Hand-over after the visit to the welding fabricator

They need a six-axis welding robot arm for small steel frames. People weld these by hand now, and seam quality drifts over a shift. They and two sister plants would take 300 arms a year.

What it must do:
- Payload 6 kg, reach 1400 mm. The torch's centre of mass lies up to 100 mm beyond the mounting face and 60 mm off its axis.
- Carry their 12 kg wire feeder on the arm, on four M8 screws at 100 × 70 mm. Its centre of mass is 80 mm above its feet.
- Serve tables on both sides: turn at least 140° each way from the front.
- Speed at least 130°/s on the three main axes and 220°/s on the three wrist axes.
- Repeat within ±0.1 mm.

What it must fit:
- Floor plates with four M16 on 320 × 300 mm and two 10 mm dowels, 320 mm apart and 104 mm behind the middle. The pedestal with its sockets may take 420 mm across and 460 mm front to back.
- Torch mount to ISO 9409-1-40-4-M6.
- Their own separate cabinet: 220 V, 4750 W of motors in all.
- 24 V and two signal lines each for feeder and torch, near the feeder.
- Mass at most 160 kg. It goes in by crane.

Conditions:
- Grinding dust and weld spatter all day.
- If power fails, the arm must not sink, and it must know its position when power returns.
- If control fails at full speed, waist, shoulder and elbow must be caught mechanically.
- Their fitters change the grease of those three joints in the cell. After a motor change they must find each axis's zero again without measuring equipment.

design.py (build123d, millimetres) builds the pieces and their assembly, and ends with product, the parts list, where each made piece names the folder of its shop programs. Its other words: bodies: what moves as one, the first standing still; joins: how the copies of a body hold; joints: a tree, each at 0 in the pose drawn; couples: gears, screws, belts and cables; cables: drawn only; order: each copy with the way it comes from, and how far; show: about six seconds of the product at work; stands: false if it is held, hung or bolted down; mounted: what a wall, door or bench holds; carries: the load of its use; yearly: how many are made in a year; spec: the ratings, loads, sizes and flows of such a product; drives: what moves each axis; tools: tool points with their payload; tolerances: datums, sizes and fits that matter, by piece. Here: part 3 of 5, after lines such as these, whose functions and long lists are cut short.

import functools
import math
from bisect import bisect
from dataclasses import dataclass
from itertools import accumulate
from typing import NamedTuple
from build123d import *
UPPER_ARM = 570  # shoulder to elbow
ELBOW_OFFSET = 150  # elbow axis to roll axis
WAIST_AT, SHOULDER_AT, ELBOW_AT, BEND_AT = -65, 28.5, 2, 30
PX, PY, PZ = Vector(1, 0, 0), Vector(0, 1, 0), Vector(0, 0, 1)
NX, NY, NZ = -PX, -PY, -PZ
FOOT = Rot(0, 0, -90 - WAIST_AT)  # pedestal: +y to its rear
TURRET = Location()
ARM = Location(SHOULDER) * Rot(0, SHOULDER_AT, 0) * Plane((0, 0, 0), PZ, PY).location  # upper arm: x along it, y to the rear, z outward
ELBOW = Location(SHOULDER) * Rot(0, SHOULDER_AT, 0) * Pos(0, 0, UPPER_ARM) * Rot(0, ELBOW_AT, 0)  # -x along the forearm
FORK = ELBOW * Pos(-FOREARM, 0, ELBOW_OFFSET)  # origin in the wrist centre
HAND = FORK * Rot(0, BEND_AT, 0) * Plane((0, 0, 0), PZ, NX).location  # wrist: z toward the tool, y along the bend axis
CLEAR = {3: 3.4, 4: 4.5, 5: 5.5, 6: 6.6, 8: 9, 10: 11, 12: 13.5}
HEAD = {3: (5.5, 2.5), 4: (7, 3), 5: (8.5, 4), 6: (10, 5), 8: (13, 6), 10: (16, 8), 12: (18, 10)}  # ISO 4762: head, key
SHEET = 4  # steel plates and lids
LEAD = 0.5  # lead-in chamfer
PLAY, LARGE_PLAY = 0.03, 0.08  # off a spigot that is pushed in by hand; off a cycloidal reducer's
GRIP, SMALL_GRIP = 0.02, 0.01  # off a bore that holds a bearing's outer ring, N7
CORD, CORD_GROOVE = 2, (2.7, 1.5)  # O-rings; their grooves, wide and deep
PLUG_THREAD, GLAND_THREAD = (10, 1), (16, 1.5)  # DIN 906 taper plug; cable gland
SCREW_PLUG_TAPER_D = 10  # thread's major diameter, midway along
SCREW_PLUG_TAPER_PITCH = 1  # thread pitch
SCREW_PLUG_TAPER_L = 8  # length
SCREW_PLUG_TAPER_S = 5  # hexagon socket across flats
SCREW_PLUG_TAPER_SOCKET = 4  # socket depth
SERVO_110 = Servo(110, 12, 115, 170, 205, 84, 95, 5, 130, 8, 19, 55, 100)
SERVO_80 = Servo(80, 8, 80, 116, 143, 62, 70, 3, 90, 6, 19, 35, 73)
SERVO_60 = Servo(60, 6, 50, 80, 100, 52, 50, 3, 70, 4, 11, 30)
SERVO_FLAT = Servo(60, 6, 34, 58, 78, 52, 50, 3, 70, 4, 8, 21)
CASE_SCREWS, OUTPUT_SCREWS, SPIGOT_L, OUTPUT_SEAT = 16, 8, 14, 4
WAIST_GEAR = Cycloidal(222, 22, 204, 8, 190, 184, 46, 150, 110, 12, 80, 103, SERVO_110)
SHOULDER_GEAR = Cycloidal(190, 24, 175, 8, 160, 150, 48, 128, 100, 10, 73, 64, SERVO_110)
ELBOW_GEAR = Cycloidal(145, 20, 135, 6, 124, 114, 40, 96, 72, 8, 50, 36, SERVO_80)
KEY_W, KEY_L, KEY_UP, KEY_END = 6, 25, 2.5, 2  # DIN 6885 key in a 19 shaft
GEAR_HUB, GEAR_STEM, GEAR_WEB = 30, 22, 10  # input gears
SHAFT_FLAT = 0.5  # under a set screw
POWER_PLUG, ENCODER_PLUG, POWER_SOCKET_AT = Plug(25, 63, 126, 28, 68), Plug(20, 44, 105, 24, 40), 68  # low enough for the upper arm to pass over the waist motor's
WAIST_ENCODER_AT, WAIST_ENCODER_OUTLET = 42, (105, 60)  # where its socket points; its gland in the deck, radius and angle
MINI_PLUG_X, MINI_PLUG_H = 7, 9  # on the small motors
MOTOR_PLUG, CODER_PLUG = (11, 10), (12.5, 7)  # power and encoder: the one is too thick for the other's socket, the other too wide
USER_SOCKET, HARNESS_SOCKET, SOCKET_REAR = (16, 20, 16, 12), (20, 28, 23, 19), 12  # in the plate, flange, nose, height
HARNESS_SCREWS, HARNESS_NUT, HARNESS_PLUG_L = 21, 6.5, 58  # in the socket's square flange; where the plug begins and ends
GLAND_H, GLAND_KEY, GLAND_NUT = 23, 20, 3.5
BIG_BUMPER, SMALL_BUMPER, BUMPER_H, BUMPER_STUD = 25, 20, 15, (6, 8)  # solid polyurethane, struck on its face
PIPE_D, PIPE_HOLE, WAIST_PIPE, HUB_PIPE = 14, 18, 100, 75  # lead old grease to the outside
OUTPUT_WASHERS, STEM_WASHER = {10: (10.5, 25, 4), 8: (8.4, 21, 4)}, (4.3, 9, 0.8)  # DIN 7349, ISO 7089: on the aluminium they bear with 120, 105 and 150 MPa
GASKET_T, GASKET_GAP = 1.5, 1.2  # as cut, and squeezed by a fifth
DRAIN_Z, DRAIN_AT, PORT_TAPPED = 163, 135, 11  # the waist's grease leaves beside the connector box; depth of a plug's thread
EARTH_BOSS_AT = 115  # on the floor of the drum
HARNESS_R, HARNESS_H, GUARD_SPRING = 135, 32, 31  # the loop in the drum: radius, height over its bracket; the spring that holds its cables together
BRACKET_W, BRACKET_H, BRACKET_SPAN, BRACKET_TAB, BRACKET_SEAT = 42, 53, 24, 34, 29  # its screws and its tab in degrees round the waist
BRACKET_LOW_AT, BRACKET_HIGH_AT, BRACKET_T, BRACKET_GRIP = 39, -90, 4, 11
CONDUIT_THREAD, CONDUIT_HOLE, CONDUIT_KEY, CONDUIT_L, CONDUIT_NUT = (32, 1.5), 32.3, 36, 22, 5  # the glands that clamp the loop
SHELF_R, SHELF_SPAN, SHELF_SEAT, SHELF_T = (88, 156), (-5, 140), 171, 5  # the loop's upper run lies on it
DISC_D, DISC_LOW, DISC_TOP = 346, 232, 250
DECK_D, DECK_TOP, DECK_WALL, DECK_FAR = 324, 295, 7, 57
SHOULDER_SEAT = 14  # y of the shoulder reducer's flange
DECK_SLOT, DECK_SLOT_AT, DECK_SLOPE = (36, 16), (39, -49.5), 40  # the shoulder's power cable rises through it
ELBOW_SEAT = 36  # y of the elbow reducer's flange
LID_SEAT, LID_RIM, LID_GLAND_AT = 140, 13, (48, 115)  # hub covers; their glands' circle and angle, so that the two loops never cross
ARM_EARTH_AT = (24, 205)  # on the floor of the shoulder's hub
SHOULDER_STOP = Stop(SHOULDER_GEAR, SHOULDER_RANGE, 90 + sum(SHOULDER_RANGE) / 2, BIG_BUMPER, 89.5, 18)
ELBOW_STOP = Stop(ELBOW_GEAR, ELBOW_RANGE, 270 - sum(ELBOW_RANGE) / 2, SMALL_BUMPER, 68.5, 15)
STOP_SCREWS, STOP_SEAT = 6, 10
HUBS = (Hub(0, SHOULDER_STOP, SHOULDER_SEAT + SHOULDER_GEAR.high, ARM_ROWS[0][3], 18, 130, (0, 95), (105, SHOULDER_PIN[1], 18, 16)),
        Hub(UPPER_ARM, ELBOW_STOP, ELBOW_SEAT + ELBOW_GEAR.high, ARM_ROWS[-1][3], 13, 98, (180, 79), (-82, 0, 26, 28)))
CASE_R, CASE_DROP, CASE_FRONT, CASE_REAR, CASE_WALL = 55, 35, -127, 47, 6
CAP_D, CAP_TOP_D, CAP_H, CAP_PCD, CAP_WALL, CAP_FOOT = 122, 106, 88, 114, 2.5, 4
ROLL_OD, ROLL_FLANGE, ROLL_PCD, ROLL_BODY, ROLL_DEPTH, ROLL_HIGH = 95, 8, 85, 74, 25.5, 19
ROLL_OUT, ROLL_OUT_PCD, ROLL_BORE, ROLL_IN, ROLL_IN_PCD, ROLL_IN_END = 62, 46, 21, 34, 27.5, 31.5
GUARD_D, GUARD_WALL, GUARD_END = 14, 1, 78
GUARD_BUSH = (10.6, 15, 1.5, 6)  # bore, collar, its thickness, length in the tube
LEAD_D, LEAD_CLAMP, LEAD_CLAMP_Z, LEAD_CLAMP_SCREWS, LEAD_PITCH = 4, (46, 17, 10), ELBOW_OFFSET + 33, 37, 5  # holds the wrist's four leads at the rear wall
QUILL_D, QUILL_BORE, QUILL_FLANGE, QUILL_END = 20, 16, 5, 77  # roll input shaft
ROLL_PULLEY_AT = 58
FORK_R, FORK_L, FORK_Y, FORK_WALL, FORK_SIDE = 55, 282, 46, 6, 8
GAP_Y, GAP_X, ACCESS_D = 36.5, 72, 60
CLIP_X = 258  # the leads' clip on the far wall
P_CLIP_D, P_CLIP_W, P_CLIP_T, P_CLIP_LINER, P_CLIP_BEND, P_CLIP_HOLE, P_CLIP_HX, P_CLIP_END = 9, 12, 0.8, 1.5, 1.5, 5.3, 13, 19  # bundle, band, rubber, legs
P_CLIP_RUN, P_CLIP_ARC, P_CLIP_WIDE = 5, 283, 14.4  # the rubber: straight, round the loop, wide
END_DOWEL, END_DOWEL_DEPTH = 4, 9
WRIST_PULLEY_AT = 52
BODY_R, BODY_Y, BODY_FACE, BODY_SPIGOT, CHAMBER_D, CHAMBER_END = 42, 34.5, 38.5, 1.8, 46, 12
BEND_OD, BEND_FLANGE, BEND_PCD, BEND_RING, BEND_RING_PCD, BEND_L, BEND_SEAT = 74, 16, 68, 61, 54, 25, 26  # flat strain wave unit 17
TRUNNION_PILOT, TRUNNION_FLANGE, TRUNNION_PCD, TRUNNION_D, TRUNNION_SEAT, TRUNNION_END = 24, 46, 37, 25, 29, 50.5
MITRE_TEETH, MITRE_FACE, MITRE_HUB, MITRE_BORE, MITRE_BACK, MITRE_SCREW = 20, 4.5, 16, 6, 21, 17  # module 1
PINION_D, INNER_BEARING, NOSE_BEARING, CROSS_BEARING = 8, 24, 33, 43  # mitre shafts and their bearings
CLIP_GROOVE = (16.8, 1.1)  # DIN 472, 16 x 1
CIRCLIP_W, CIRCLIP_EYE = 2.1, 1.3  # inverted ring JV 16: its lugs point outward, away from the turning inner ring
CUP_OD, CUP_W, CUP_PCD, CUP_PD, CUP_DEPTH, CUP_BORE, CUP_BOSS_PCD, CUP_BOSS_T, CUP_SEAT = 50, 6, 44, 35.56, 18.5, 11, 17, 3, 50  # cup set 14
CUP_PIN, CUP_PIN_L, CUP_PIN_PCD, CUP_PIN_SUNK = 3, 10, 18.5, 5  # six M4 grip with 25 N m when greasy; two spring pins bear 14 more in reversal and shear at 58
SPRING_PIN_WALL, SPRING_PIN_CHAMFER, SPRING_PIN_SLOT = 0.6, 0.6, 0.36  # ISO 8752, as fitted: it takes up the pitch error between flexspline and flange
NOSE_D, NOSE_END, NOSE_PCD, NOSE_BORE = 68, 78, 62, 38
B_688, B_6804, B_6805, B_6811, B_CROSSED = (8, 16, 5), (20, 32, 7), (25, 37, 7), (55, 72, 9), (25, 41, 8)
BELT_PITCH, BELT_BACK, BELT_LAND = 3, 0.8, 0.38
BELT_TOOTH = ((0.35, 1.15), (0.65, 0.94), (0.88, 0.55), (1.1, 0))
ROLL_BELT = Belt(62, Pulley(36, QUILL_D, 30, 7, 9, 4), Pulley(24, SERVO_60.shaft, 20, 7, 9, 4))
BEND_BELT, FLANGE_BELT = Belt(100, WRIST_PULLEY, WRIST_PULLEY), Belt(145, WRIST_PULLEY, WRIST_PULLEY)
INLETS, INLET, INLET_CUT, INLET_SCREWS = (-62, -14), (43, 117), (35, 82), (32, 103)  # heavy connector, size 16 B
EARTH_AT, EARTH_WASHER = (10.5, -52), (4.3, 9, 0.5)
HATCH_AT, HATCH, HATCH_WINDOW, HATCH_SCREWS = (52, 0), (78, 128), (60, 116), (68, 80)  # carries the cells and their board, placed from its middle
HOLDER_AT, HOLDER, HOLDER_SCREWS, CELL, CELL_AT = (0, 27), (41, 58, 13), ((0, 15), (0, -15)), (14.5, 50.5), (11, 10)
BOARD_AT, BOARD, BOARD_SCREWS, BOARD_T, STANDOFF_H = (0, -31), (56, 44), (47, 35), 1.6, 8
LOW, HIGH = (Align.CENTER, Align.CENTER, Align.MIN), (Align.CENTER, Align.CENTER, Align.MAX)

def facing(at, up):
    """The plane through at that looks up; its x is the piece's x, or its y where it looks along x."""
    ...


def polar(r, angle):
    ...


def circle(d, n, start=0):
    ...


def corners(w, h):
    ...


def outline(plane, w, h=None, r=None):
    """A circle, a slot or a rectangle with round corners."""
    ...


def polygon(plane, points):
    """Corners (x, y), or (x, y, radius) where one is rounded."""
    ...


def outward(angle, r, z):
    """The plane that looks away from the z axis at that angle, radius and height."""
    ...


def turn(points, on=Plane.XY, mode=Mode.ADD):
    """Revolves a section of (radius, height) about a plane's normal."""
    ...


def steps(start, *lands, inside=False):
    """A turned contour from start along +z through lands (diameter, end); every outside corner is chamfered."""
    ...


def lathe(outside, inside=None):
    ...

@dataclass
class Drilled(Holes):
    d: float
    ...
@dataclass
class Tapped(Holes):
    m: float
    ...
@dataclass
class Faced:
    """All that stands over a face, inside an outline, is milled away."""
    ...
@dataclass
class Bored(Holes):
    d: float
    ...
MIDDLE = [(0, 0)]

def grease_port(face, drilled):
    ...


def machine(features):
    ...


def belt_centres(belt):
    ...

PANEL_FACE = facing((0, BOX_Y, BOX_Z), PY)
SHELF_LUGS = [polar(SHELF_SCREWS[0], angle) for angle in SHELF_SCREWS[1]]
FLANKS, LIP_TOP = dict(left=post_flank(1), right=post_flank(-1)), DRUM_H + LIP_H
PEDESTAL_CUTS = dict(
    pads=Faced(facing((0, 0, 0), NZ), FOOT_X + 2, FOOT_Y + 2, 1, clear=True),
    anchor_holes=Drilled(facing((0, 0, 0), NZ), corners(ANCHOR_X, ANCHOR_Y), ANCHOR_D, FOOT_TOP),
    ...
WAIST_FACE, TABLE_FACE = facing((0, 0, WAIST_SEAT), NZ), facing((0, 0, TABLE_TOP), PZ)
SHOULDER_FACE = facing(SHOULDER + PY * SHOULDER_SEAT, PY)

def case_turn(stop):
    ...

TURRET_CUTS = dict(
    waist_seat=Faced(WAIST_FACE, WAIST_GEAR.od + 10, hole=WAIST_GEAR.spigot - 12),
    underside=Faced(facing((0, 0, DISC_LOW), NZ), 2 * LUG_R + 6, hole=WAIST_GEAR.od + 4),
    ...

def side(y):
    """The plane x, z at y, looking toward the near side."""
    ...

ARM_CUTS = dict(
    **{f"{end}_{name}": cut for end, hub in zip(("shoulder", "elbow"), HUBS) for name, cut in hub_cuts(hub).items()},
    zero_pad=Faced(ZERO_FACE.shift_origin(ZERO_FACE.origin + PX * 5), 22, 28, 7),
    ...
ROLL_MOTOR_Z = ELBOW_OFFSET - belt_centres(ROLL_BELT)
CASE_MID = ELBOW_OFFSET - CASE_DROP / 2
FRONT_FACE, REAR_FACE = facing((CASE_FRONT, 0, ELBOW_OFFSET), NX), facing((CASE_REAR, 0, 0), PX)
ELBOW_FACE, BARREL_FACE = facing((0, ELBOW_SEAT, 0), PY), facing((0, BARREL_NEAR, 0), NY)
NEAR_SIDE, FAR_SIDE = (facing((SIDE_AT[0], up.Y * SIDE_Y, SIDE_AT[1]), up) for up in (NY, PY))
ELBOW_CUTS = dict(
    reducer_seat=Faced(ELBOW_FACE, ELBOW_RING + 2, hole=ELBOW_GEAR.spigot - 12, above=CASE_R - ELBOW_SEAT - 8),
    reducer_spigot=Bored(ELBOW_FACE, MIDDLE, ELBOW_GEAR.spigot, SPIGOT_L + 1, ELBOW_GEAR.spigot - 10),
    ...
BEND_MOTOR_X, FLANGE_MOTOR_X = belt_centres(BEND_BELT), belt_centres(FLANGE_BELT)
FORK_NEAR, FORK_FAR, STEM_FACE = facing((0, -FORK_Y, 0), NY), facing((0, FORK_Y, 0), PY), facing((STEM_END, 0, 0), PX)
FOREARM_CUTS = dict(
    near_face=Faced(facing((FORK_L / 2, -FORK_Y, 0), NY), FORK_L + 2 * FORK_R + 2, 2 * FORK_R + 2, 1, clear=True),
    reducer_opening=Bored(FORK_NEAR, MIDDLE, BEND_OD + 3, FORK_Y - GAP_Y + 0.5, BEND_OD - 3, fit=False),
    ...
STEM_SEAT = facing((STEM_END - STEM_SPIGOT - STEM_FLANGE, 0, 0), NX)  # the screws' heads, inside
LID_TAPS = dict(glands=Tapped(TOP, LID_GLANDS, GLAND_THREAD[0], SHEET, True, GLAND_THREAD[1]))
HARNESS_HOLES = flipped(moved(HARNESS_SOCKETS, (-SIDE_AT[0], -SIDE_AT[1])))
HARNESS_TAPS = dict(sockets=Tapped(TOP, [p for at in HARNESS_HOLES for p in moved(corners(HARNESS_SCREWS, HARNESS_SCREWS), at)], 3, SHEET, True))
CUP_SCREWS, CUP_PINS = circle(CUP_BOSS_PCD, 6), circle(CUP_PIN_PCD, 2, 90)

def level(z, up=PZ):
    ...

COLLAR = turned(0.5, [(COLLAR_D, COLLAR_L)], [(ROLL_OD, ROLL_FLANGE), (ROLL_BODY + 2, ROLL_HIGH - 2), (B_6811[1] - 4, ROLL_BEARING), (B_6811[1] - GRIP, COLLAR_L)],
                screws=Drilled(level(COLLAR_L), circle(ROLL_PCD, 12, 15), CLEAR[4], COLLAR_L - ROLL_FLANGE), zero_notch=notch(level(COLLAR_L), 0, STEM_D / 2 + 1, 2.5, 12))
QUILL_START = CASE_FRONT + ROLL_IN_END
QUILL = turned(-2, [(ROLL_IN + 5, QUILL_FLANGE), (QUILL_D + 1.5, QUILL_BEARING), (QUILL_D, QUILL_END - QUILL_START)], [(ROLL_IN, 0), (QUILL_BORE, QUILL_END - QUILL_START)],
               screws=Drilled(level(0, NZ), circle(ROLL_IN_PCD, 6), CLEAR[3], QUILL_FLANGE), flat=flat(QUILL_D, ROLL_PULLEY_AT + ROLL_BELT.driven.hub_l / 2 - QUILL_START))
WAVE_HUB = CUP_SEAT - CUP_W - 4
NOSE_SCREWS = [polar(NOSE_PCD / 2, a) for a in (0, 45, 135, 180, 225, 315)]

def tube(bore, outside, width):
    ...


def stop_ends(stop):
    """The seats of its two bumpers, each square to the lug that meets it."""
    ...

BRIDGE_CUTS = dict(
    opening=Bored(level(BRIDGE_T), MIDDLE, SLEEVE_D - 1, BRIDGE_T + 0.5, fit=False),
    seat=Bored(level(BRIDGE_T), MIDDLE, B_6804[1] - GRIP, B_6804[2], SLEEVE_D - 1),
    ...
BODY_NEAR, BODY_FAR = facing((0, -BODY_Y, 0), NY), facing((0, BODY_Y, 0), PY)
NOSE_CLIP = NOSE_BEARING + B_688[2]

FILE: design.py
BODY_CUTS = dict(
    reducer_seat=Bored(BODY_NEAR, MIDDLE, BEND_OD, BODY_Y - BEND_SEAT),
    chamber=Bored(side(-BEND_SEAT), MIDDLE, CHAMBER_D, BEND_SEAT + CHAMBER_END, fit=False),
    reducer_screws=Tapped(side(-BEND_SEAT), circle(BEND_PCD, 12, 15), 3, 10),
    trunnion_recess=Bored(BODY_FAR, MIDDLE, TRUNNION_FLANGE, BODY_Y - TRUNNION_SEAT, fit=False),
    trunnion_seat=Bored(facing((0, TRUNNION_SEAT, 0), PY), MIDDLE, TRUNNION_PILOT, TRUNNION_SEAT - CHAMBER_END + 0.5),
    trunnion_screws=Tapped(facing((0, TRUNNION_SEAT, 0), PY), circle(TRUNNION_PCD, 4, 45), 3, 8),
    nose_face=Faced(level(BODY_FACE), 2 * NOSE_D - 28, hole=CUP_OD - PLAY, above=BODY_SPIGOT + 0.5),
    shaft_hole=Drilled(level(BODY_FACE + BODY_SPIGOT), MIDDLE, B_688[1] - 3, BODY_FACE + BODY_SPIGOT - CHAMBER_D / 2 + 2),
    bearing_seat=Bored(level(BODY_FACE + BODY_SPIGOT), MIDDLE, B_688[1] - SMALL_GRIP, BODY_FACE + BODY_SPIGOT - INNER_BEARING, B_688[1] - 3),
    nose_screws=Tapped(level(BODY_FACE), NOSE_SCREWS, 3, 7),
    **{name: grease_port(outward(angle, BODY_R, 0), BODY_R - CHAMBER_D / 2 + 1) for name, angle in (("fill", 0), ("drain", 180))},
)


def wrist_body_sketch():
    """Round about the bend axis, with flanks that run to the nose."""
    x, z = NOSE_D / 2 + 0.5, BODY_FACE + BODY_SPIGOT
    lean = math.degrees(math.atan2(z, x) - math.acos(BODY_R / math.hypot(x, z)))
    a, b = polar(BODY_R, lean)
    with BuildSketch() as sketch:
        with BuildLine():
            ThreePointArc((-a, b), (0, -BODY_R), (a, b))
            Polyline((a, b), (x, z), (-x, z), (-a, b))
        make_face()
    return sketch.sketch


def make_wrist_body():
    with BuildPart() as wrist:
        extrude(side(0) * wrist_body_sketch(), BODY_Y, both=True)
        machine(BODY_CUTS)
        with Locations((0, 0, NOSE_CLIP)):
            Cylinder(CLIP_GROOVE[0] / 2, CLIP_GROOVE[1], align=LOW, mode=Mode.SUBTRACT)
    return wrist.part


# ---------------------------------------------------------------- bought: screws, bearings, seals

def bolt_holes(z, points, d, depth):
    with Locations(*[(x, y, z) for x, y in points]):
        Cylinder(d / 2, abs(depth), align=HIGH if depth > 0 else LOW, mode=Mode.SUBTRACT)


def hex_socket(z, key, depth):
    with BuildSketch(Plane.XY.offset(z)) as socket:
        RegularPolygon(key / 2, 6, major_radius=False)
    extrude(socket.sketch, -depth, mode=Mode.SUBTRACT)


def hexagon(z, key, high):
    with BuildSketch(Plane.XY.offset(z)) as section:
        RegularPolygon(key / 2, 6, major_radius=False)
    extrude(section.sketch, high)


@functools.cache
def make_screw(standard, m, length):
    head, key = HEAD[m]
    tip = [(0, -length), (0.4 * m, -length), (m / 2, 0.1 * m - length)]
    with BuildPart() as screw:
        if standard == "ISO4762":
            turn([*tip, (m / 2, 0), (head / 2, 0), (head / 2, 0.9 * m), (0.45 * head, m), (0, m)])
            hex_socket(m, key, 0.55 * m)
        elif standard == "ISO7380":
            turn([*tip, (m / 2, 0), (0.95 * m, 0), (0.95 * m, 0.1 * m), (0.75 * m, 0.38 * m), (0.4 * m, 0.55 * m), (0, 0.55 * m)])
            hex_socket(0.55 * m, 0.625 * m, 0.35 * m)
        elif standard == "ISO10642":
            turn([*tip, (m / 2, -0.62 * m), (1.12 * m, 0), (0, 0)])
            hex_socket(0, 0.65 * m, 0.4 * m)
        else:
            turn([*tip, (m / 2, 0), (0, 0)])
            hex_socket(0, m / 2, 0.4 * m)
    return screw.part


def make_dowel(d=END_DOWEL, length=16):
    with BuildPart() as pin:
        Cylinder(d / 2, length, align=LOW)
        chamfer(pin.edges().filter_by(GeomType.CIRCLE), 0.4)
    return pin.part


def make_flexspline_pin():
    """Its slot lies in the line of the load."""
    with BuildPart() as pin:
        Cylinder(CUP_PIN / 2, CUP_PIN_L, align=LOW)
        chamfer(pin.edges().filter_by(GeomType.CIRCLE), SPRING_PIN_CHAMFER, SPRING_PIN_WALL / 2)
        Cylinder(CUP_PIN / 2 - SPRING_PIN_WALL, CUP_PIN_L, align=LOW, mode=Mode.SUBTRACT)
        with Locations((CUP_PIN / 2, 0)):
            Box(CUP_PIN, SPRING_PIN_SLOT, CUP_PIN_L, align=LOW, mode=Mode.SUBTRACT)
    return pin.part


def make_inner_ring(size):
    bore, outside, width = size
    return tube(bore, bore + 0.32 * (outside - bore), width)


def make_outer_ring(size):
    bore, outside, width = size
    with BuildPart() as ring:
        add(tube(bore + 0.32 * (outside - bore) + 0.1, outside, width))
        chamfer(ring.edges().filter_by(GeomType.CIRCLE).group_by(SortBy.RADIUS)[-1], 0.3)
    return ring.part


def make_lip_seal(size):
    r, out, w = size[0] / 2, size[1] / 2, size[2]
    t = (out - r) / 4
    with BuildPart() as seal:
        turn([(r + t, 0), (out, 0), (out, w), (out - t, w), (out - t, t), (r + 1.8 * t, t), (r + 1.2 * t, 0.8 * w), (r + 0.3 * t, 0.8 * w), (r, 0.6 * w)])
    return seal.part


def make_o_ring(bore):
    with BuildPart() as ring:
        Torus((bore + CORD) / 2, CORD / 2)
    return ring.part


def face_groove(z, bore):
    with Locations((0, 0, z - CORD_GROOVE[1])):
        add(tube(bore + CORD - CORD_GROOVE[0], bore + CORD + CORD_GROOVE[0], CORD_GROOVE[1]), mode=Mode.SUBTRACT)


def make_circlip():
    r, gap = CLIP_GROOVE[0] / 2, 20
    with BuildPart() as clip:
        with BuildSketch():
            Circle(r)
            Circle(r - CIRCLIP_W, mode=Mode.SUBTRACT)
            Polygon((0, 0), polar(B_688[1], -gap), polar(B_688[1], gap), align=None, mode=Mode.SUBTRACT)
            with Locations(*[polar(r - CIRCLIP_W / 2, s * (gap + 10)) for s in (1, -1)]):
                Circle(CIRCLIP_EYE / 2, mode=Mode.SUBTRACT)
        extrude(amount=1)
    return clip.part


def make_screw_plug_taper_plug():
    with BuildPart() as plug:
        with Locations((0, 0, -SCREW_PLUG_TAPER_L / 2)):  # the thread tapers 1:16
            Cone(SCREW_PLUG_TAPER_D / 2 - SCREW_PLUG_TAPER_L / 64, SCREW_PLUG_TAPER_D / 2 + SCREW_PLUG_TAPER_L / 64, SCREW_PLUG_TAPER_L)
        chamfer(plug.edges().group_by(Axis.Z)[0] + plug.edges().group_by(Axis.Z)[-1], 0.6 * SCREW_PLUG_TAPER_PITCH)
        with BuildSketch():
            RegularPolygon(SCREW_PLUG_TAPER_S / 2, 6, major_radius=False)
        extrude(amount=-SCREW_PLUG_TAPER_SOCKET, mode=Mode.SUBTRACT)
    return plug.part


def make_drain_pipe(length):
    """A taper thread below z = 0; the plug goes into its other end."""
    r, taper = SCREW_PLUG_TAPER_D / 2, SCREW_PLUG_TAPER_L / 64
    with BuildPart() as pipe:
        turn([(3, -SCREW_PLUG_TAPER_L), (r - 0.7, -SCREW_PLUG_TAPER_L), (r - taper, 0.6 - SCREW_PLUG_TAPER_L), (r + taper, 0), (PIPE_D / 2, 0), (PIPE_D / 2, length - LEAD), (PIPE_D / 2 - LEAD, length),
              (r, length), (r, length - PORT_TAPPED), (3, length - PORT_TAPPED)])
        with Locations((0, 0, length)), PolarLocations(PIPE_D / 2, 2):
            Box(2, PIPE_D, 10, align=HIGH, mode=Mode.SUBTRACT)  # spanner flats
    return pipe.part

def make_grommet(wall, hole=PIPE_HOLE, bore=PIPE_D):
    with BuildPart() as grommet:
        lathe(steps(-wall - 2, (hole + 1.6, -wall), (hole, 0), (hole + 4, 2)), steps(-wall - 2, (bore, 2), inside=True))
    return grommet.part


def make_bumper(d):
    m, stud = BUMPER_STUD
    with BuildPart() as bumper:
        turn([(0, -stud), (m / 2 - LEAD, -stud), (m / 2, LEAD - stud), (m / 2, 0), (d / 2, 0), (d / 2, BUMPER_H, 2), (0, BUMPER_H)])
    return bumper.part


def make_domed_bumper(d):
    m, stud = BUMPER_STUD
    with BuildPart() as bumper:
        turn([(0, -stud), (m / 2 - LEAD, -stud), (m / 2, LEAD - stud), (m / 2, 0), (d / 2, 0), (d / 2, BUMPER_H - d / 2), (0, BUMPER_H - d / 2)])
        with Locations((0, 0, BUMPER_H)):
            Sphere(d / 2, arc_size1=0, align=HIGH)
    return bumper.part


def make_guard_bush():
    bore, collar, t, length = GUARD_BUSH
    seat = GUARD_D / 2 - GUARD_WALL + GRIP / 2
    with BuildPart() as bush:
        turn([(bore / 2, -length), (seat - 0.3, -length), (seat, 0.5 - length), (seat, 0), (collar / 2, 0), (collar / 2, t), (bore / 2, t, t)])
    return bush.part


def make_blanking_plug():
    r = ACCESS_D / 2
    with BuildPart() as plug:
        turn([(0, 2), (r + 3, 2, 1), (r + 3, 0), (r, 0), (r, -FORK_WALL), (r + 2, -FORK_WALL), (r - 1, -FORK_WALL - 3), (r - 3, -FORK_WALL - 3), (r - 3, -0.5), (0, -0.5)])
    return plug.part


# ---------------------------------------------------------------- bought: servo motors; the flange's face is z = 0, the shaft points up

def servo_section(s, z):
    with BuildSketch(Plane.XY.offset(z)) as section:
        Rectangle(s.frame, s.frame)
        chamfer(section.vertices(), s.frame / 5)
        with Locations(*circle(s.pcd, 4, 45)):
            Circle(HEAD[s.m][0] / 2 + 1, mode=Mode.SUBTRACT)
    return section.sketch


def make_servo_stator(s):
    with BuildPart() as case:
        extrude(outline(Plane.XY, s.frame, s.frame, s.frame / 7), -s.flange)
        extrude(servo_section(s, -s.flange), s.flange - s.stator)
        lathe(steps(-1, (s.pilot - PLAY, s.pilot_h)))
        bolt_holes(0, circle(s.pcd, 4, 45), CLEAR[s.m], s.flange)
        bolt_holes(-s.flange - 2, MIDDLE, 0.55 * s.frame, s.stator)
        bolt_holes(s.pilot_h, MIDDLE, s.shaft + 0.2, s.stator)
        if s.seal:
            face_groove(0, s.seal)
        if s is SERVO_110:  # socket for power and brake
            socket = facing((0, s.frame / 2, -POWER_SOCKET_AT), PY)
            extrude(outline(socket, 38, 38, 4), POWER_PLUG.foot - s.frame / 2)
            extrude(outline(socket, POWER_PLUG.thread), POWER_PLUG.foot + 12 - s.frame / 2)
    return case.part


def keyway(s, z):
    return outline(facing((s.shaft / 2 + KEY_UP - KEY_W, 0, z), PX), KEY_W, KEY_L)


def key_at(s):
    return s.shaft_l - KEY_END - KEY_L / 2


def make_servo_rotor(s):
    with BuildPart() as rotor:
        lathe(steps(6 - s.length, (s.shaft - 0.02, 1 - s.stator), (0.55 * s.frame - 1, -s.flange - 2.2), (s.shaft - 0.02, s.shaft_l)))
        if s.seal:
            extrude(keyway(s, key_at(s)), KEY_W, mode=Mode.SUBTRACT)
            bolt_holes(s.shaft_l, MIDDLE, 6, 18)
        else:
            with Locations((s.shaft / 2 - SHAFT_FLAT, 0, s.pilot_h + 1)):
                Box(2, s.shaft, s.shaft_l, align=(Align.MIN, Align.CENTER, Align.MIN), mode=Mode.SUBTRACT)
    return rotor.part


def make_servo_brake(s):
    with BuildPart() as brake:
        extrude(servo_section(s, -s.stator), s.stator - s.brake)
        turn([(0.4 * s.frame, -s.brake), (0.7 * s.frame, -s.brake), (0.7 * s.frame, 0.06 * s.frame - s.brake)], mode=Mode.SUBTRACT)
        if s is SERVO_110:  # sunk heads of its tie screws
            ties = [polar(s.frame / 2 - 6, a + k * 180) for a in (25, 155) for k in (0, 1)]
            bolt_holes(-s.brake, ties, HEAD[4][0] + 1, -5)
            with Locations(*[(x, y, 5 - s.brake) for x, y in ties]):
                Cylinder(HEAD[4][0] / 2, 4, align=HIGH)
        bolt_holes(-s.stator, MIDDLE, s.shaft + 0.2, s.brake)
    return brake.part


def encoder_mid(s):
    return -(s.brake + s.length) / 2


def mini_socket(s, size):
    return facing((MINI_PLUG_X if size is CODER_PLUG else -MINI_PLUG_X, 0.3 * s.frame, encoder_mid(s)), PY)


def plug_tongue(plane, size, grip=0):
    w, h = size[0] / 2 - 1.5 + grip, size[1] / 2 - 1.5 + grip
    return polygon(plane, [(-w, -h), (w, -h), (w, h - 2), (w - 2, h), (-w, h)])


def make_servo_encoder(s):
    r = s.encoder / 2
    with BuildPart() as encoder:
        turn([(0, -s.brake), (r, -s.brake), (r, 4 - s.length, r / 12), (0.8 * r, 3 - s.length), (0.75 * r, -s.length), (0, -s.length)])
        if s is SERVO_110:
            socket = facing((0, ENCODER_PLUG.foot, encoder_mid(s) + 2), PY)
            extrude(outline(socket, 26, 30, 4), -ENCODER_PLUG.foot / 2)
            extrude(outline(socket, ENCODER_PLUG.thread), 12)
        else:
            extrude(outline(facing((0, 0.3 * s.frame, encoder_mid(s)), PY), s.frame, s.length - s.brake + 4, 1), r, mode=Mode.SUBTRACT)
            for size in (MOTOR_PLUG, CODER_PLUG):
                extrude(plug_tongue(mini_socket(s, size), size), -4, mode=Mode.SUBTRACT)
        bolt_holes(-s.brake, MIDDLE, s.shaft + 0.2, s.length - s.brake - 5)
    return encoder.part


def make_key():
    with BuildPart() as key:
        extrude(keyway(SERVO_110, 0), KEY_W)
    return key.part


def make_mini_plug(size):
    with BuildPart() as plug:
        extrude(outline(Plane.XY, *size, 1.5), MINI_PLUG_H)
        extrude(plug_tongue(Plane.XY, size, GRIP), -4)
    return plug.part


def make_angle_plug(p):
    high, r = p.high - p.foot, p.d / 2
    with BuildPart() as plug:
        turn([(0, 1), (r + 2, 1), (r + 3, 2), (r + 3, 16), (r, 18), (r, high + r * 0.8, r * 0.8), (0, high + r * 0.8)])
        turn([(0, 0), (r * 0.78, 0), (r * 0.78, p.reach * 0.45), (r * 0.9, p.reach * 0.45), (r * 0.9, p.reach * 0.75), (r * 0.6, p.reach * 0.78), (r * 0.45, p.reach), (0, p.reach)], facing((0, 0, high), PX))
        bolt_holes(0, MIDDLE, p.thread, -12)
    return plug.part


# ---------------------------------------------------------------- bought: reducers; a flange's seat is z = 0, the output looks up

def case_seal(g):
    return g.spigot - 2 * CORD_GROOVE[1]


def make_cycloidal_case(g):
    with BuildPart() as case:
        lathe(steps(-SPIGOT_L, (g.spigot - LARGE_PLAY, 0), (g.od, g.flange), (g.front, g.high - OUTPUT_SEAT - 2)), steps(-SPIGOT_L, (g.output + 0.1, 0), (g.output + 10.1, g.flange), (g.output + 0.1, g.high - OUTPUT_SEAT - 2), inside=True))
        bolt_holes(g.flange, circle(g.pcd, CASE_SCREWS), CLEAR[g.m], g.flange)
        with Locations((0, 0, -SPIGOT_L / 2 - CORD_GROOVE[0] / 2)):
            add(tube(case_seal(g), g.spigot, CORD_GROOVE[0]), mode=Mode.SUBTRACT)
    return case.part


def gear_root(g):
    """Where the motor's shaft ends in the input gear."""
    return g.servo.shaft_l - g.motor


def make_cycloidal_output(g):
    with BuildPart() as output:
        lathe(steps(1 - SPIGOT_L, (g.output - PLAY, 0.05), (g.output + 10, g.flange - 0.05), (g.output - LARGE_PLAY, g.high)),
              steps(1 - SPIGOT_L, (GEAR_HUB + 1, g.high - 20), (GEAR_STEM + 0.2, g.high - 2), (GEAR_HUB + 10, g.high), inside=True))
        bolt_holes(g.high, circle(g.output_pcd, OUTPUT_SCREWS), g.output_m, 20)
        face_groove(g.high, g.seal)
    return output.part


def make_cycloidal_input(g):
    s, root = g.servo, gear_root(g)
    start = root - KEY_L - 2 * KEY_END
    with BuildPart() as gear:
        lathe(steps(start, (GEAR_HUB, root + 4), (GEAR_STEM, g.high - 4)), steps(start, (s.shaft, root), (CLEAR[6], root + GEAR_WEB), (11, g.high - 4), inside=True))
        with Locations((0, 0, start)):
            Box(s.shaft / 2 + KEY_UP + 0.3, KEY_W, root - start, align=(Align.MIN, Align.CENTER, Align.MIN), mode=Mode.SUBTRACT)
    return gear.part


def make_roll_reducer_case():
    with BuildPart() as case:
        lathe(steps(-ROLL_DEPTH, (ROLL_BODY - PLAY, 0), (ROLL_OD - PLAY, ROLL_FLANGE), (ROLL_BODY, ROLL_HIGH - 3)), steps(-ROLL_DEPTH, (ROLL_BORE + 5.1, 2), (ROLL_OUT + 4.1, 10), (ROLL_OUT + 0.1, ROLL_HIGH - 3), inside=True))
        bolt_holes(ROLL_FLANGE, circle(ROLL_PCD, 12, 15), CLEAR[4], ROLL_FLANGE)
    return case.part


def make_roll_reducer_output():
    with BuildPart() as output:
        lathe(steps(2.05, (ROLL_OUT + 4, 9.95), (ROLL_OUT - PLAY, ROLL_HIGH)), steps(2.05, (ROLL_BORE + 5.1, ROLL_HIGH), inside=True))
        bolt_holes(ROLL_HIGH, circle(ROLL_OUT_PCD, 8), 4, 8)
    return output.part


def make_roll_reducer_input():
    with BuildPart() as shaft:
        lathe(steps(-ROLL_IN_END, (ROLL_IN - PLAY, -ROLL_DEPTH - 0.1), (ROLL_BORE + 5, ROLL_HIGH - 0.5)), steps(-ROLL_IN_END, (ROLL_BORE, ROLL_HIGH - 0.5), inside=True))
        bolt_holes(-ROLL_IN_END, circle(ROLL_IN_PCD, 6), 3, -5.8)
    return shaft.part


BEND_SHAFT_END, BEND_TAPPED = FORK_Y + SERVO_FLAT.shaft_l - BEND_SEAT, 7.5


def make_bend_reducer_output():
    with BuildPart() as output:
        lathe(steps(0, (BEND_OD - PLAY, BEND_FLANGE)), steps(0, (36.1, 3), (56.1, 9), (52.1, BEND_FLANGE), inside=True))
        bolt_holes(BEND_FLANGE, circle(BEND_PCD, 12, 15), CLEAR[3], BEND_FLANGE)
    return output.part


def make_bend_reducer_ring():
    with BuildPart() as ring:
        lathe(steps(3.05, (56, 8.95), (52, BEND_FLANGE + 0.3), (BEND_RING - PLAY, BEND_L)), steps(3.05, (36.1, BEND_FLANGE), (PINION_D + 2.1, BEND_L), inside=True))
        bolt_holes(BEND_L, circle(BEND_RING_PCD, 16, 11.25), 3, BEND_TAPPED)
    return ring.part


def make_bend_reducer_input():
    with BuildPart() as shaft:
        lathe(steps(1, (36, BEND_FLANGE - 0.1), (PINION_D + 2, WRIST_PULLEY_AT - BEND_SEAT), (PINION_D - 0.02, BEND_SHAFT_END)))  # the pulley lies against the shoulder
        with Locations((PINION_D / 2 - SHAFT_FLAT, 0, BEND_L + 1)):
            Box(2, PINION_D, BEND_L, align=(Align.MIN, Align.CENTER, Align.MIN), mode=Mode.SUBTRACT)
    return shaft.part


def make_circular_spline():
    with BuildPart() as ring:
        lathe(steps(-CUP_W, (CUP_OD - PLAY, 0)), steps(-CUP_W, (CUP_PD + 0.08, 0), inside=True))
        bolt_holes(0, circle(CUP_PCD, 6), CLEAR[3], CUP_W)
    return ring.part


def make_flexspline():
    r, t, boss = CUP_PD / 2 - 0.1, 0.5, 11.5
    with BuildPart() as cup:
        turn([(CUP_BORE / 2, CUP_DEPTH), (boss, CUP_DEPTH), (boss, CUP_DEPTH - t), (r, CUP_DEPTH - t, 2), (r, -CUP_W), (r - t, -CUP_W), (r - t, CUP_DEPTH - 2 * t, 1.5),
              (boss, CUP_DEPTH - 2 * t), (boss, CUP_DEPTH - CUP_BOSS_T), (CUP_BORE / 2, CUP_DEPTH - CUP_BOSS_T)])
        bolt_holes(CUP_DEPTH, CUP_SCREWS, CLEAR[4], CUP_BOSS_T)
        bolt_holes(CUP_DEPTH, CUP_PINS, CUP_PIN, CUP_BOSS_T)
    return cup.part


def radial_thread(z, m, out):
    extrude(outline(facing((0, 0, z), PX), m), out, mode=Mode.SUBTRACT)


WAVE_SCREW, WAVE_HUB_D = WAVE_HUB + 2.5, 14.6


def make_wave_generator():
    with BuildPart() as wave:
        lathe(steps(WAVE_HUB, (WAVE_HUB_D, CUP_SEAT - CUP_W + 0.5), (CUP_PD - 1.4, CUP_SEAT)), steps(WAVE_HUB, (MITRE_BORE, CUP_SEAT), inside=True))
        radial_thread(WAVE_SCREW, 3, WAVE_HUB_D)
    return wave.part


def make_mitre_gear():
    """Module 1, 20 degrees; the pitch cone's apex is the origin."""
    cone, backlash, pressure = MITRE_TEETH / 2 * math.sqrt(2), 0.14, math.radians(20)
    toe = 1 - MITRE_FACE / cone

    def on_cone(up, f=1):
        return (cone + up) * f / math.sqrt(2), (cone - up) * f / math.sqrt(2)

    def half(up):  # of a tooth's thickness, by the spur gear on the back cone
        base = cone * math.cos(pressure)
        angle = math.acos(min(base / (cone + up), 1))
        return (cone + up) * ((math.pi / 2 - backlash) / (2 * cone) + math.tan(pressure) - pressure - math.tan(angle) + angle)

    def tooth_section(f):
        flank = [(on_cone(up, f), half(up) * f) for up in (-1.6, -0.8, -0.3, 0.3, 0.95)]
        return Wire.make_polygon([(r, w, z) for (r, z), w in flank] + [(r, -w, z) for (r, z), w in flank[::-1]])

    with BuildPart() as gear:
        heel, front = on_cone(-1.25, 1.01), on_cone(-1.25, toe - 0.01)
        turn([(MITRE_BORE / 2, front[1]), front, heel, (MITRE_HUB / 2, heel[1] + 1.5), (MITRE_HUB / 2, MITRE_BACK), (MITRE_BORE / 2, MITRE_BACK)])
        tooth = Solid.make_loft([tooth_section(toe), tooth_section(1)], ruled=True)
        with PolarLocations(0, MITRE_TEETH):
            add(tooth)
        radial_thread(MITRE_SCREW, 3, MITRE_HUB)
    return gear.part


# ---------------------------------------------------------------- bought: belts and pulleys

def pitch_radius(pulley):
    return pulley.teeth * BELT_PITCH / math.tau


def belt_middle(pulley):
    return pulley.hub_l + 1.5 + pulley.belt / 2


def make_pulley(p):
    r, face = pitch_radius(p) - BELT_LAND, p.belt + 1
    with BuildPart() as pulley:
        Cylinder(p.hub / 2, p.hub_l, align=LOW)
        with Locations((0, 0, p.hub_l), (0, 0, p.hub_l + 1 + face)):
            Cylinder(r + 1.9, 1, align=LOW)
        with BuildSketch(Plane.XY.offset(p.hub_l + 1)):
            Circle(r)
            with PolarLocations(r, p.teeth):
                Polygon((0.3, 1.2), (-0.9, 0.85), (-1.3, 0.4), (-1.3, -0.4), (-0.9, -0.85), (0.3, -1.2), align=None, mode=Mode.SUBTRACT)
        extrude(amount=face)
        Hole(p.bore / 2)
        radial_thread(p.hub_l / 2, p.m, p.hub)
    return pulley.part


def belt_run(belt):
    """Radii of the pulleys, the lean of a run and its length."""
    r1, r2, c = pitch_radius(belt.driven), pitch_radius(belt.motor), belt_centres(belt)
    lean = math.asin((r1 - r2) / c)
    return r1, r2, c, lean, c * math.cos(lean)


def on_belt(belt, s, out):
    """The point that lies s along the loop, clockwise from the top of the driven pulley, and outside the pitch line."""
    r1, r2, c, a, run = belt_run(belt)
    wrap = r2 * (math.pi - 2 * a)
    if s < run:
        return (r1 + out) * math.sin(a) + s * math.cos(a), (r1 + out) * math.cos(a) - s * math.sin(a)
    if s < run + wrap:
        t = math.pi / 2 - a - (s - run) / r2
        return c + (r2 + out) * math.cos(t), (r2 + out) * math.sin(t)
    s -= run + wrap
    if s < run:
        return c + (r2 + out) * math.sin(a) - s * math.cos(a), -(r2 + out) * math.cos(a) - s * math.sin(a)
    t = a - math.pi / 2 - (s - run) / r1
    return (r1 + out) * math.cos(t), (r1 + out) * math.sin(t)


def belt_phases(belt):
    """How far each pulley is turned so that its grooves take the teeth."""
    r1, r2, _, a, run = belt_run(belt)
    top, first = math.pi / 2 - a, BELT_PITCH / 2
    return math.degrees(top + first / r1) % (360 / belt.driven.teeth), math.degrees(top + (run - first) / r2) % (360 / belt.motor.teeth)


def make_belt(belt):
    r1, r2, c, a, _ = belt_run(belt)
    half, w = [(u, -BELT_LAND - depth) for u, depth in BELT_TOOTH], belt.driven.belt
    inside = [on_belt(belt, (k + 0.5) * BELT_PITCH + u, h) for k in range(belt.teeth) for u, h in [(-u, h) for u, h in half[::-1]] + half]
    (x1, y1), (x2, y2) = ((x + (r + BELT_BACK) * math.sin(a), (r + BELT_BACK) * math.cos(a)) for x, r in ((0, r1), (c, r2)))
    with BuildPart() as loop:
        with BuildLine() as back:
            Line((x1, y1), (x2, y2))
            ThreePointArc((x2, y2), (c + r2 + BELT_BACK, 0), (x2, -y2))
            Line((x2, -y2), (x1, -y1))
            ThreePointArc((x1, -y1), (-r1 - BELT_BACK, 0), (x1, y1))
        extrude(Pos(0, 0, belt_middle(belt.driven) - w / 2) * Face(back.wire(), [Wire.make_polygon(inside)]), w, PZ)
    return loop.part


# ---------------------------------------------------------------- bought: electrical fittings

INLET_REAR = 14


def make_inlet():
    with BuildPart() as inlet:
        extrude(outline(Plane.XY, *INLET, 5), 4)
        extrude(outline(Plane.XY, INLET[0] - 3, INLET_CUT[1] + 10, 4), 28)
        extrude(outline(Plane.XY, INLET_CUT[0] - 1, INLET_CUT[1] - 1, 2), -SHEET - INLET_REAR)
        extrude(outline(level(12), *INLET_CUT, 2), 16, mode=Mode.SUBTRACT)
        with Locations((0, 0, 12)), GridLocations(7, 7.5, 4, 10):
            Cylinder(1.25, 10, align=LOW)
        with Locations((0, INLET_CUT[1] / 2 + 5, 20), (0, -INLET_CUT[1] / 2 - 5, 20)):
            Cylinder(2.5, 8, rotation=(90, 0, 0))  # pegs of the plug's locking lever
        bolt_holes(4, corners(*INLET_SCREWS), CLEAR[4], 4)
    return inlet.part


def make_socket(size):
    thread, flange, nose, high = size
    with BuildPart() as socket:
        if size is HARNESS_SOCKET:
            lathe(steps(-SOCKET_REAR, (thread, 0), (nose, high)))
            extrude(outline(Plane.XY, flange, flange, 3), 3)
            bolt_holes(3, corners(HARNESS_SCREWS, HARNESS_SCREWS), CLEAR[3], 3)
        else:
            lathe(steps(-SOCKET_REAR, (thread, 0), (flange, 3), (nose, high)))
        bolt_holes(high, MIDDLE, nose - 3, high - 4)
        with Locations((0, 0, 4)), PolarLocations(nose / 4.2, 6):
            Cylinder(0.6, high - 6, align=LOW)
        with Locations((0, nose / 2 - 1.8, 4)):
            Box(1.6, 1.4, high - 5, align=LOW)  # key
    return socket.part


def make_harness_plug():
    with BuildPart() as plug:
        lathe(steps(HARNESS_NUT, (28, 25), (25, HARNESS_PLUG_L - 12), (20, HARNESS_PLUG_L)))
        bolt_holes(HARNESS_NUT, MIDDLE, HARNESS_SOCKET[2], HARNESS_NUT - HARNESS_SOCKET[3])
    return plug.part


def make_gland():
    with BuildPart() as gland:
        turn([(0, -8), (GLAND_THREAD[0] / 2 - 0.8, -8), (GLAND_THREAD[0] / 2, -7.2), (GLAND_THREAD[0] / 2, 0), (9.5, 0), (9.5, GLAND_H, 3.5), (0, GLAND_H)])
        hexagon(0, GLAND_KEY, 5)
        hexagon(9, GLAND_KEY, 8)
        Hole(5.05)
    return gland.part


def make_lock_nut(thread, key, high):
    with BuildPart() as nut:
        hexagon(0, key, high)
        Hole(thread / 2)
    return nut.part


BUNDLE_R, BUNDLE_TURN = 8.4, 50  # five cables lie round the sixth
HARNESS = dict(shoulder_encoder=(6, 0), shoulder_power=(9, 62), arm_power=(10, 138), arm_signal=(10, -138), waist_power=(9, -62), waist_encoder=(6, None))  # diameter, angle in the bundle


def in_bundle(name, turn_by=0):
    angle = HARNESS[name][1]
    return (0, 0) if angle is None else polar(BUNDLE_R, angle + turn_by)


def make_harness_gland():
    """Its insert is squeezed on to the six cables; the cup grips the end of the spring."""
    r, end = CONDUIT_THREAD[0] / 2, -BRACKET_T - CONDUIT_NUT - 2
    with BuildPart() as gland:
        turn([(0, end), (r - 0.8, end), (r, end + 0.8), (r, 0), (CONDUIT_KEY / 2 - 0.2, 0), (CONDUIT_KEY / 2 - 0.2, CONDUIT_L, 1), (GUARD_SPRING / 2, CONDUIT_L), (GUARD_SPRING / 2, CONDUIT_L / 2), (0, CONDUIT_L / 2)])
        hexagon(0, CONDUIT_KEY, 6)
        for name, (d, _) in HARNESS.items():
            bolt_holes(CONDUIT_L, [in_bundle(name)], d, CONDUIT_L - end)
    return gland.part


LEAD_LANES = [(1.5 - k) * LEAD_PITCH for k in range(4)]


def make_lead_clamp():
    with BuildPart() as clamp:
        extrude(outline(Plane.XY, *LEAD_CLAMP[:2], 4), LEAD_CLAMP[2])
        bolt_holes(LEAD_CLAMP[2], [(y, 0) for y in LEAD_LANES], LEAD_D, LEAD_CLAMP[2])
        bolt_holes(LEAD_CLAMP[2], circle(LEAD_CLAMP_SCREWS, 2), CLEAR[3], LEAD_CLAMP[2])
    return clamp.part


P_CLIP_AXIS, P_CLIP_LEGS = P_CLIP_D / 2 + P_CLIP_LINER + P_CLIP_T, 2 * P_CLIP_T + 0.2


def make_p_clip_band():
    r, b, upper = P_CLIP_AXIS - P_CLIP_T / 2, P_CLIP_BEND + P_CLIP_T / 2, P_CLIP_LEGS - P_CLIP_T / 2  # to the middle of the band: the loop, the upper leg's bend and its height
    fall = math.degrees(math.asin((P_CLIP_AXIS - upper - b) / (r + b)))
    x = polar(r + b, fall)[0]
    with BuildPart() as band:
        with BuildLine(Plane.XZ) as path:
            Line((P_CLIP_END, P_CLIP_T / 2), (0, P_CLIP_T / 2))
            CenterArc((0, P_CLIP_AXIS), r, -90, -270 - fall)
            CenterArc((x, upper + b), b, 180 - fall, 90 + fall)
            Line((x, upper), (P_CLIP_END, upper))
        with BuildSketch(facing((P_CLIP_END, 0, P_CLIP_T / 2), NX)):
            Rectangle(P_CLIP_W, P_CLIP_T)
        sweep(path=path.line)
        bolt_holes(P_CLIP_LEGS, [(P_CLIP_HX, 0)], P_CLIP_HOLE, P_CLIP_LEGS)
        fillet(band.edges().filter_by(Axis.Z).group_by(Axis.X)[-1], 0.4 * P_CLIP_W)
    return band.part


def make_p_clip_liner():
    with BuildPart() as liner:
        with BuildSketch(Plane.YZ) as channel:  # grips the band's edges
            with Locations((0, (P_CLIP_T + P_CLIP_LINER - 0.8) / 2)):
                Rectangle(P_CLIP_WIDE, P_CLIP_T + P_CLIP_LINER + 0.8)
            with Locations((0, P_CLIP_T / 2)):
                Rectangle(P_CLIP_W + 0.1, P_CLIP_T + 0.1, mode=Mode.SUBTRACT)
            with Locations((0, -0.5)):
                Rectangle(P_CLIP_W - 4, 1.2, mode=Mode.SUBTRACT)
        extrude(amount=P_CLIP_RUN)
        revolve(channel.sketch, Axis((0, 0, P_CLIP_AXIS), PY), P_CLIP_ARC)
        split(bisect_by=Plane.XY)
    return liner.part


def make_deck_grommet():
    with BuildPart() as grommet:
        extrude(outline(Plane.XY, *DECK_SLOT), DECK_WALL / 2, both=True)
        for way in (PZ, NZ):
            extrude(outline(level(way.Z * DECK_WALL / 2, way), DECK_SLOT[0] + 4, DECK_SLOT[1] + 4), 2)
        Cylinder(HARNESS["shoulder_power"][0] / 2, DECK_SLOT[0], rotation=(0, DECK_SLOPE - 90, 0), mode=Mode.SUBTRACT)
    return grommet.part


CELLS = [Location((s * CELL_AT[0], 0, CELL_AT[1]), (90 * s, 0, 0)) for s in (1, -1)]


def make_cell_holder():
    with BuildPart() as holder:
        extrude(outline(Plane.XY, *HOLDER[:2], 2), HOLDER[2])
        with Locations(*CELLS):
            Cylinder(CELL[0] / 2, CELL[1], mode=Mode.SUBTRACT)
        with Locations((0, 0, 2)):
            Box(6.5, CELL[1], HOLDER[2], align=LOW, mode=Mode.SUBTRACT)
        bolt_holes(2, HOLDER_SCREWS, CLEAR[3], 2)
    return holder.part


def make_cell():
    with BuildPart() as cell:
        lathe(steps(-CELL[1] / 2, (CELL[0], CELL[1] / 2 - 1.3), (5, CELL[1] / 2)))
    return cell.part


def make_standoff():
    with BuildPart() as standoff:
        hexagon(0, 5.5, STANDOFF_H)
        Cylinder(1.5, SHEET, align=HIGH)
        bolt_holes(STANDOFF_H, MIDDLE, 3, 6)
    return standoff.part


TERMINAL_T, TERMINAL_L = 0.8, 18


def make_ring_terminal():
    with BuildPart() as terminal:
        extrude(outline(facing((-2, 0, 0), PZ), 13, 9), TERMINAL_T)
        extrude(outline(facing((-7.5, 0, 2.5), NX), 4.8), TERMINAL_L - 7.5)
        bolt_holes(TERMINAL_T, MIDDLE, EARTH_WASHER[0], TERMINAL_T)
    return terminal.part


# ---------------------------------------------------------------- where the pieces lie

def up(z, angle=0):
    return Pos(0, 0, z) * Rot(0, 0, angle)


def on(frame, holes, above=0):
    return [frame * seat for seat in holes.seats(above)]


def at_points(frame, points, z):
    return [frame * Pos(x, y, z) for x, y in points]


OVER = Rot(180, 0, 0)
GEARS = WAIST_GEAR, SHOULDER_GEAR, ELBOW_GEAR
CASES = [WAIST_FACE.location, SHOULDER_FACE.location * up(0, case_turn(SHOULDER_STOP)), ELBOW * ELBOW_FACE.location * up(0, case_turn(ELBOW_STOP))]
OUTPUTS = [FOOT * WAIST_FACE.location * up(0, 180 / OUTPUT_SCREWS), ARM * up(SHOULDER_SEAT), ARM * Pos(UPPER_ARM, 0, ELBOW_SEAT)]
ROTORS = [case * up(-gear.motor) for case, gear in zip(CASES, GEARS)]
WAIST_MOTOR, SHOULDER_MOTOR, ELBOW_MOTOR = ROTORS[0] * up(0, 180), ROTORS[1] * up(0, -case_turn(SHOULDER_STOP)), ROTORS[2] * up(0, 180 - case_turn(ELBOW_STOP))
LARGE_MOTORS, LARGE_ENCODERS = [WAIST_MOTOR, SHOULDER_MOTOR], [WAIST_MOTOR * up(0, 90 - WAIST_ENCODER_AT), SHOULDER_MOTOR]
POWER_PLUGS = [motor * facing((0, POWER_PLUG.foot, -POWER_SOCKET_AT), PY).location * up(0, angle) for motor, angle in zip(LARGE_MOTORS, (-90, -40))]
ENCODER_PLUGS = [motor * facing((0, ENCODER_PLUG.foot, encoder_mid(SERVO_110) + 2), PY).location * up(0, angle) for motor, angle in zip(LARGE_ENCODERS, (-90, 0))]
STOPS = [case * up(hub.stop.gear.flange, hub.stop.middle - case_turn(hub.stop)) for case, hub in zip(CASES[1:], HUBS)]
WAIST_BUMPERS = [FOOT * flank.location for flank in FLANKS.values()]
SHOULDER_BUMPERS, ELBOW_BUMPERS = ([at * end.location for end in stop_ends(hub.stop)] for at, hub in zip(STOPS, HUBS))
BEND_BUMPERS = on(FORK, FOREARM_CUTS["bumpers"])
LIDS = [ARM * Pos(hub.x, 0, LID_SEAT) for hub in HUBS]
LID_OUTLETS = [at for lid in LIDS for at in on(lid, LID_TAPS["glands"])]
BRACKETS = [FOOT * up(BRACKET_SEAT, BRACKET_LOW_AT - BRACKET_TAB), up(DISC_LOW, BRACKET_HIGH_AT + BRACKET_TAB) * OVER]
CONDUITS = [at * facing((HARNESS_R, y, HARNESS_H), way).location * up(0, angle) for at, y, way, angle in zip(BRACKETS, (0, BRACKET_T), (NY, PY), (-BUNDLE_TURN, BUNDLE_TURN))]  # both look toward the loop
SHELF = FOOT * up(SHELF_SEAT)
PANEL = FOOT * PANEL_FACE.location * up(GASKET_GAP)
HATCH_SEAT = PANEL * Pos(*HATCH_AT, SHEET + GASKET_GAP)
HOLDER_SEAT, BOARD_SEAT = (HATCH_SEAT * Pos(*at) * OVER for at in (HOLDER_AT, BOARD_AT))
EARTHS = [PANEL * Pos(*EARTH_AT) * OVER * up(0, 90), on(FOOT, PEDESTAL_CUTS["earth"])[0] * up(0, EARTH_BOSS_AT + 180), on(ARM, ARM_CUTS["earth"])[0] * up(0, ARM_EARTH_AT[1] + 90)]
DECK_GROMMET = Pos(*DECK_SLOT_AT, DECK_TOP - DECK_WALL / 2)
PLUG_PROUD = 1  # where a taper plug binds
FILLS = [*on(TURRET, TURRET_CUTS["waist_fill"], PLUG_PROUD), *on(TURRET, TURRET_CUTS["shoulder_fill"], PLUG_PROUD), *on(ELBOW, ELBOW_CUTS["fill"], PLUG_PROUD), *on(HAND, BODY_CUTS["fill"], PLUG_PROUD)]
PIPES = [*on(FOOT, PEDESTAL_CUTS["drain"], PLUG_PROUD), *on(ARM, ARM_CUTS["shoulder_plug"], PLUG_PROUD), *on(ARM, ARM_CUTS["elbow_plug"], PLUG_PROUD)]
DRAINS = [*[at * up(length + PLUG_PROUD) for at, length in zip(PIPES, (WAIST_PIPE, HUB_PIPE, HUB_PIPE))], *on(HAND, BODY_CUTS["drain"], PLUG_PROUD)]
USER_PLATE, HARNESS_PLATE = ELBOW * NEAR_SIDE.location, ELBOW * FAR_SIDE.location
HARNESS_SEATS = at_points(HARNESS_PLATE, HARNESS_HOLES, SHEET)

ROLL = ELBOW * FRONT_FACE.location
BRIDGE, ROLL_PLATE, REAR_CAP, CLAMP = (ELBOW * facing((CASE_REAR, 0, z), PX).location for z in (ELBOW_OFFSET, ROLL_MOTOR_Z, CASE_MID, LEAD_CLAMP_Z))
CLIP = FORK * Plane((CLIP_X, FORK_Y - FORK_SIDE, 0), PZ, NY).location
NEAR, FAR = FORK * FORK_NEAR.location, FORK * FORK_FAR.location
ROLL_MOTOR, WRIST_MOTORS = ROLL_PLATE * up(0, 90), [NEAR * Pos(BEND_MOTOR_X, 0), FAR * Pos(FLANGE_MOTOR_X, 0)]
BELTS = [ELBOW * Plane((ROLL_PULLEY_AT, 0, ELBOW_OFFSET), NZ, PX).location, NEAR * up(WRIST_PULLEY_AT - FORK_Y), FAR * up(WRIST_PULLEY_AT - FORK_Y)]
DRIVEN, DRIVING = ([at * Pos(k * belt_centres(belt), 0) * up(0, belt_phases(belt)[k]) for at, belt in zip(BELTS, (ROLL_BELT, BEND_BELT, FLANGE_BELT))] for k in (0, 1))
QUILL_AT = DRIVEN[0] * up(QUILL_START - ROLL_PULLEY_AT)
BEND, TRUNNION_AT, RETAINER_AT = HAND * side(-BEND_SEAT).location, HAND * facing((0, 0, 0), PY).location, FAR * up(-FORK_Y)
CROSS_AT = DRIVEN[2] * up(-WRIST_PULLEY_AT)
MITRE_STEP = 360 / MITRE_TEETH
MITRE_AT = HAND * up(0, 270 + MITRE_STEP / 2 - (belt_phases(FLANGE_BELT)[0] - 180 - BEND_AT) % MITRE_STEP)  # its gaps take the other gear's teeth
SMALL_BEARINGS = [TRUNNION_AT * up(INNER_BEARING), TRUNNION_AT * up(CROSS_BEARING), HAND * up(INNER_BEARING), HAND * up(NOSE_BEARING)]
SMALL_MOTORS = (ELBOW_MOTOR, SERVO_80), (ROLL_MOTOR, SERVO_60), *((m, SERVO_FLAT) for m in WRIST_MOTORS)
MOTOR_PLUGS, CODER_PLUGS = ([motor * mini_socket(s, size).location for motor, s in SMALL_MOTORS] for size in (MOTOR_PLUG, CODER_PLUG))
SEATED = -CORD_GROOVE[1] / 2  # an O-ring in a face


# ---------------------------------------------------------------- screws

class Screws(NamedTuple):
    body: str | tuple  # one for all, or one for each
    m: int
    length: int
    seats: list
    standard: str = "ISO4762"
    painted: bool = False


def case_seats(k):
    return at_points(CASES[k], circle(GEARS[k].pcd, CASE_SCREWS), GEARS[k].flange)


def on_flat(frame, d, z, length):
    return frame * facing((d / 2 - SHAFT_FLAT + length, 0, z), PX).location


def motor_seats(motor, s):
    return at_points(motor * OVER, circle(s.pcd, 4, 45), s.flange)

def hub_seats(name, above=0):
    return [seat for end in ("shoulder", "elbow") for seat in on(ARM, ARM_CUTS[f"{end}_{name}"], above)]


STEM_SEATS = at_points(FORK * STEM_SEAT.location, circle(ROLL_OUT_PCD, 8), 0)
SCREWS = {
    "Waist case screw": Screws("turret", 8, 35, case_seats(0)),
    "Waist output screw": Screws("pedestal", 12, 35, on(FOOT, PEDESTAL_CUTS["output_screws"])),
    "Waist motor screw": Screws("turret", 8, 25, motor_seats(WAIST_MOTOR, SERVO_110)),
    "Shelf screw": Screws("pedestal", 5, 12, at_points(SHELF, SHELF_LUGS, SHELF_T), "ISO7380"),
    "Input gear screw": Screws(("waist rotor", "shoulder rotor", "elbow rotor"), 6, 25, [case * up(gear_root(g) + GEAR_WEB) for case, g in zip(CASES, GEARS)]),
    "Lower bracket screw": Screws("pedestal", 5, 16, on(FOOT, PEDESTAL_CUTS["bracket_screws"])),
    "Upper bracket screw": Screws("turret", 5, 16, on(TURRET, TURRET_CUTS["bracket_screws"])),
    "Shoulder case screw": Screws("turret", 8, 40, case_seats(1)[STOP_SCREWS:]),
    "Shoulder stop screw": Screws("turret", 8, 50, [at * up(STOP_SEAT) for at in case_seats(1)[:STOP_SCREWS]]),
    "Shoulder motor screw": Screws("turret", 8, 25, motor_seats(SHOULDER_MOTOR, SERVO_110)),
    "Shoulder output screw": Screws("upper arm", 10, 40, on(ARM, ARM_CUTS["shoulder_screws"], OUTPUT_WASHERS[10][2])),
    "Lid screw": Screws("upper arm", 4, 10, hub_seats("lid_screws", SHEET), "ISO7380", True),
    "Elbow output screw": Screws("upper arm", 8, 35, on(ARM, ARM_CUTS["elbow_screws"], OUTPUT_WASHERS[8][2])),
    "Elbow case screw": Screws("elbow", 6, 35, case_seats(2)[STOP_SCREWS:]),
    "Elbow stop screw": Screws("elbow", 6, 45, [at * up(STOP_SEAT) for at in case_seats(2)[:STOP_SCREWS]]),
    "Elbow motor screw": Screws("elbow", 6, 20, motor_seats(ELBOW_MOTOR, SERVO_80)),
    "Elbow cap screw": Screws("elbow", 3, 10, on(ELBOW, ELBOW_CUTS["cap_screws"], CAP_FOOT)),
    "Rear cap screw": Screws("elbow", 4, 12, on(ELBOW, ELBOW_CUTS["hood_screws"], CAP_FOOT)),
    "User plate screw": Screws("elbow", 4, 10, on(ELBOW, ELBOW_CUTS["near_plate_screws"], SHEET), "ISO7380", True),
    "Harness plate screw": Screws("elbow", 4, 10, on(ELBOW, ELBOW_CUTS["far_plate_screws"], SHEET), "ISO7380", True),
    "Harness socket screw": Screws("elbow", 3, 6, on(HARNESS_PLATE, HARNESS_TAPS["sockets"], 3)),
    "Lead clamp screw": Screws("elbow", 3, 16, on(ELBOW, ELBOW_CUTS["clamp_screws"], LEAD_CLAMP[2])),
    "Collar screw": Screws("elbow", 4, 75, on(ROLL, COLLAR.cuts["screws"]), painted=True),
    "Roll input screw": Screws("roll input", 3, 10, at_points(QUILL_AT, QUILL.cuts["screws"].points, QUILL_FLANGE)),
    "Bridge screw": Screws("elbow", 5, 20, on(BRIDGE, BRIDGE_CUTS["screws"])),
    "Roll motor screw": Screws("elbow", 4, 10, motor_seats(ROLL_MOTOR, SERVO_60)),
    "Roll plate screw": Screws("elbow", 4, 12, on(ELBOW, ELBOW_CUTS["motor_plate_screws"], SHEET)),
    "Roll pulley screw": Screws(("roll input", "roll rotor"), 4, 5, [on_flat(at, p.bore, p.hub_l / 2, 5) for at, p in ((DRIVEN[0], ROLL_BELT.driven), (DRIVING[0], ROLL_BELT.motor))], "ISO4026"),
    "Stem screw": Screws("forearm", 4, 65, [at * up(STEM_WASHER[2]) for at in STEM_SEATS]),
    "Clip screw": Screws("forearm", 5, 10, [CLIP * Pos(P_CLIP_HX, 0, P_CLIP_LEGS)], "ISO7380"),
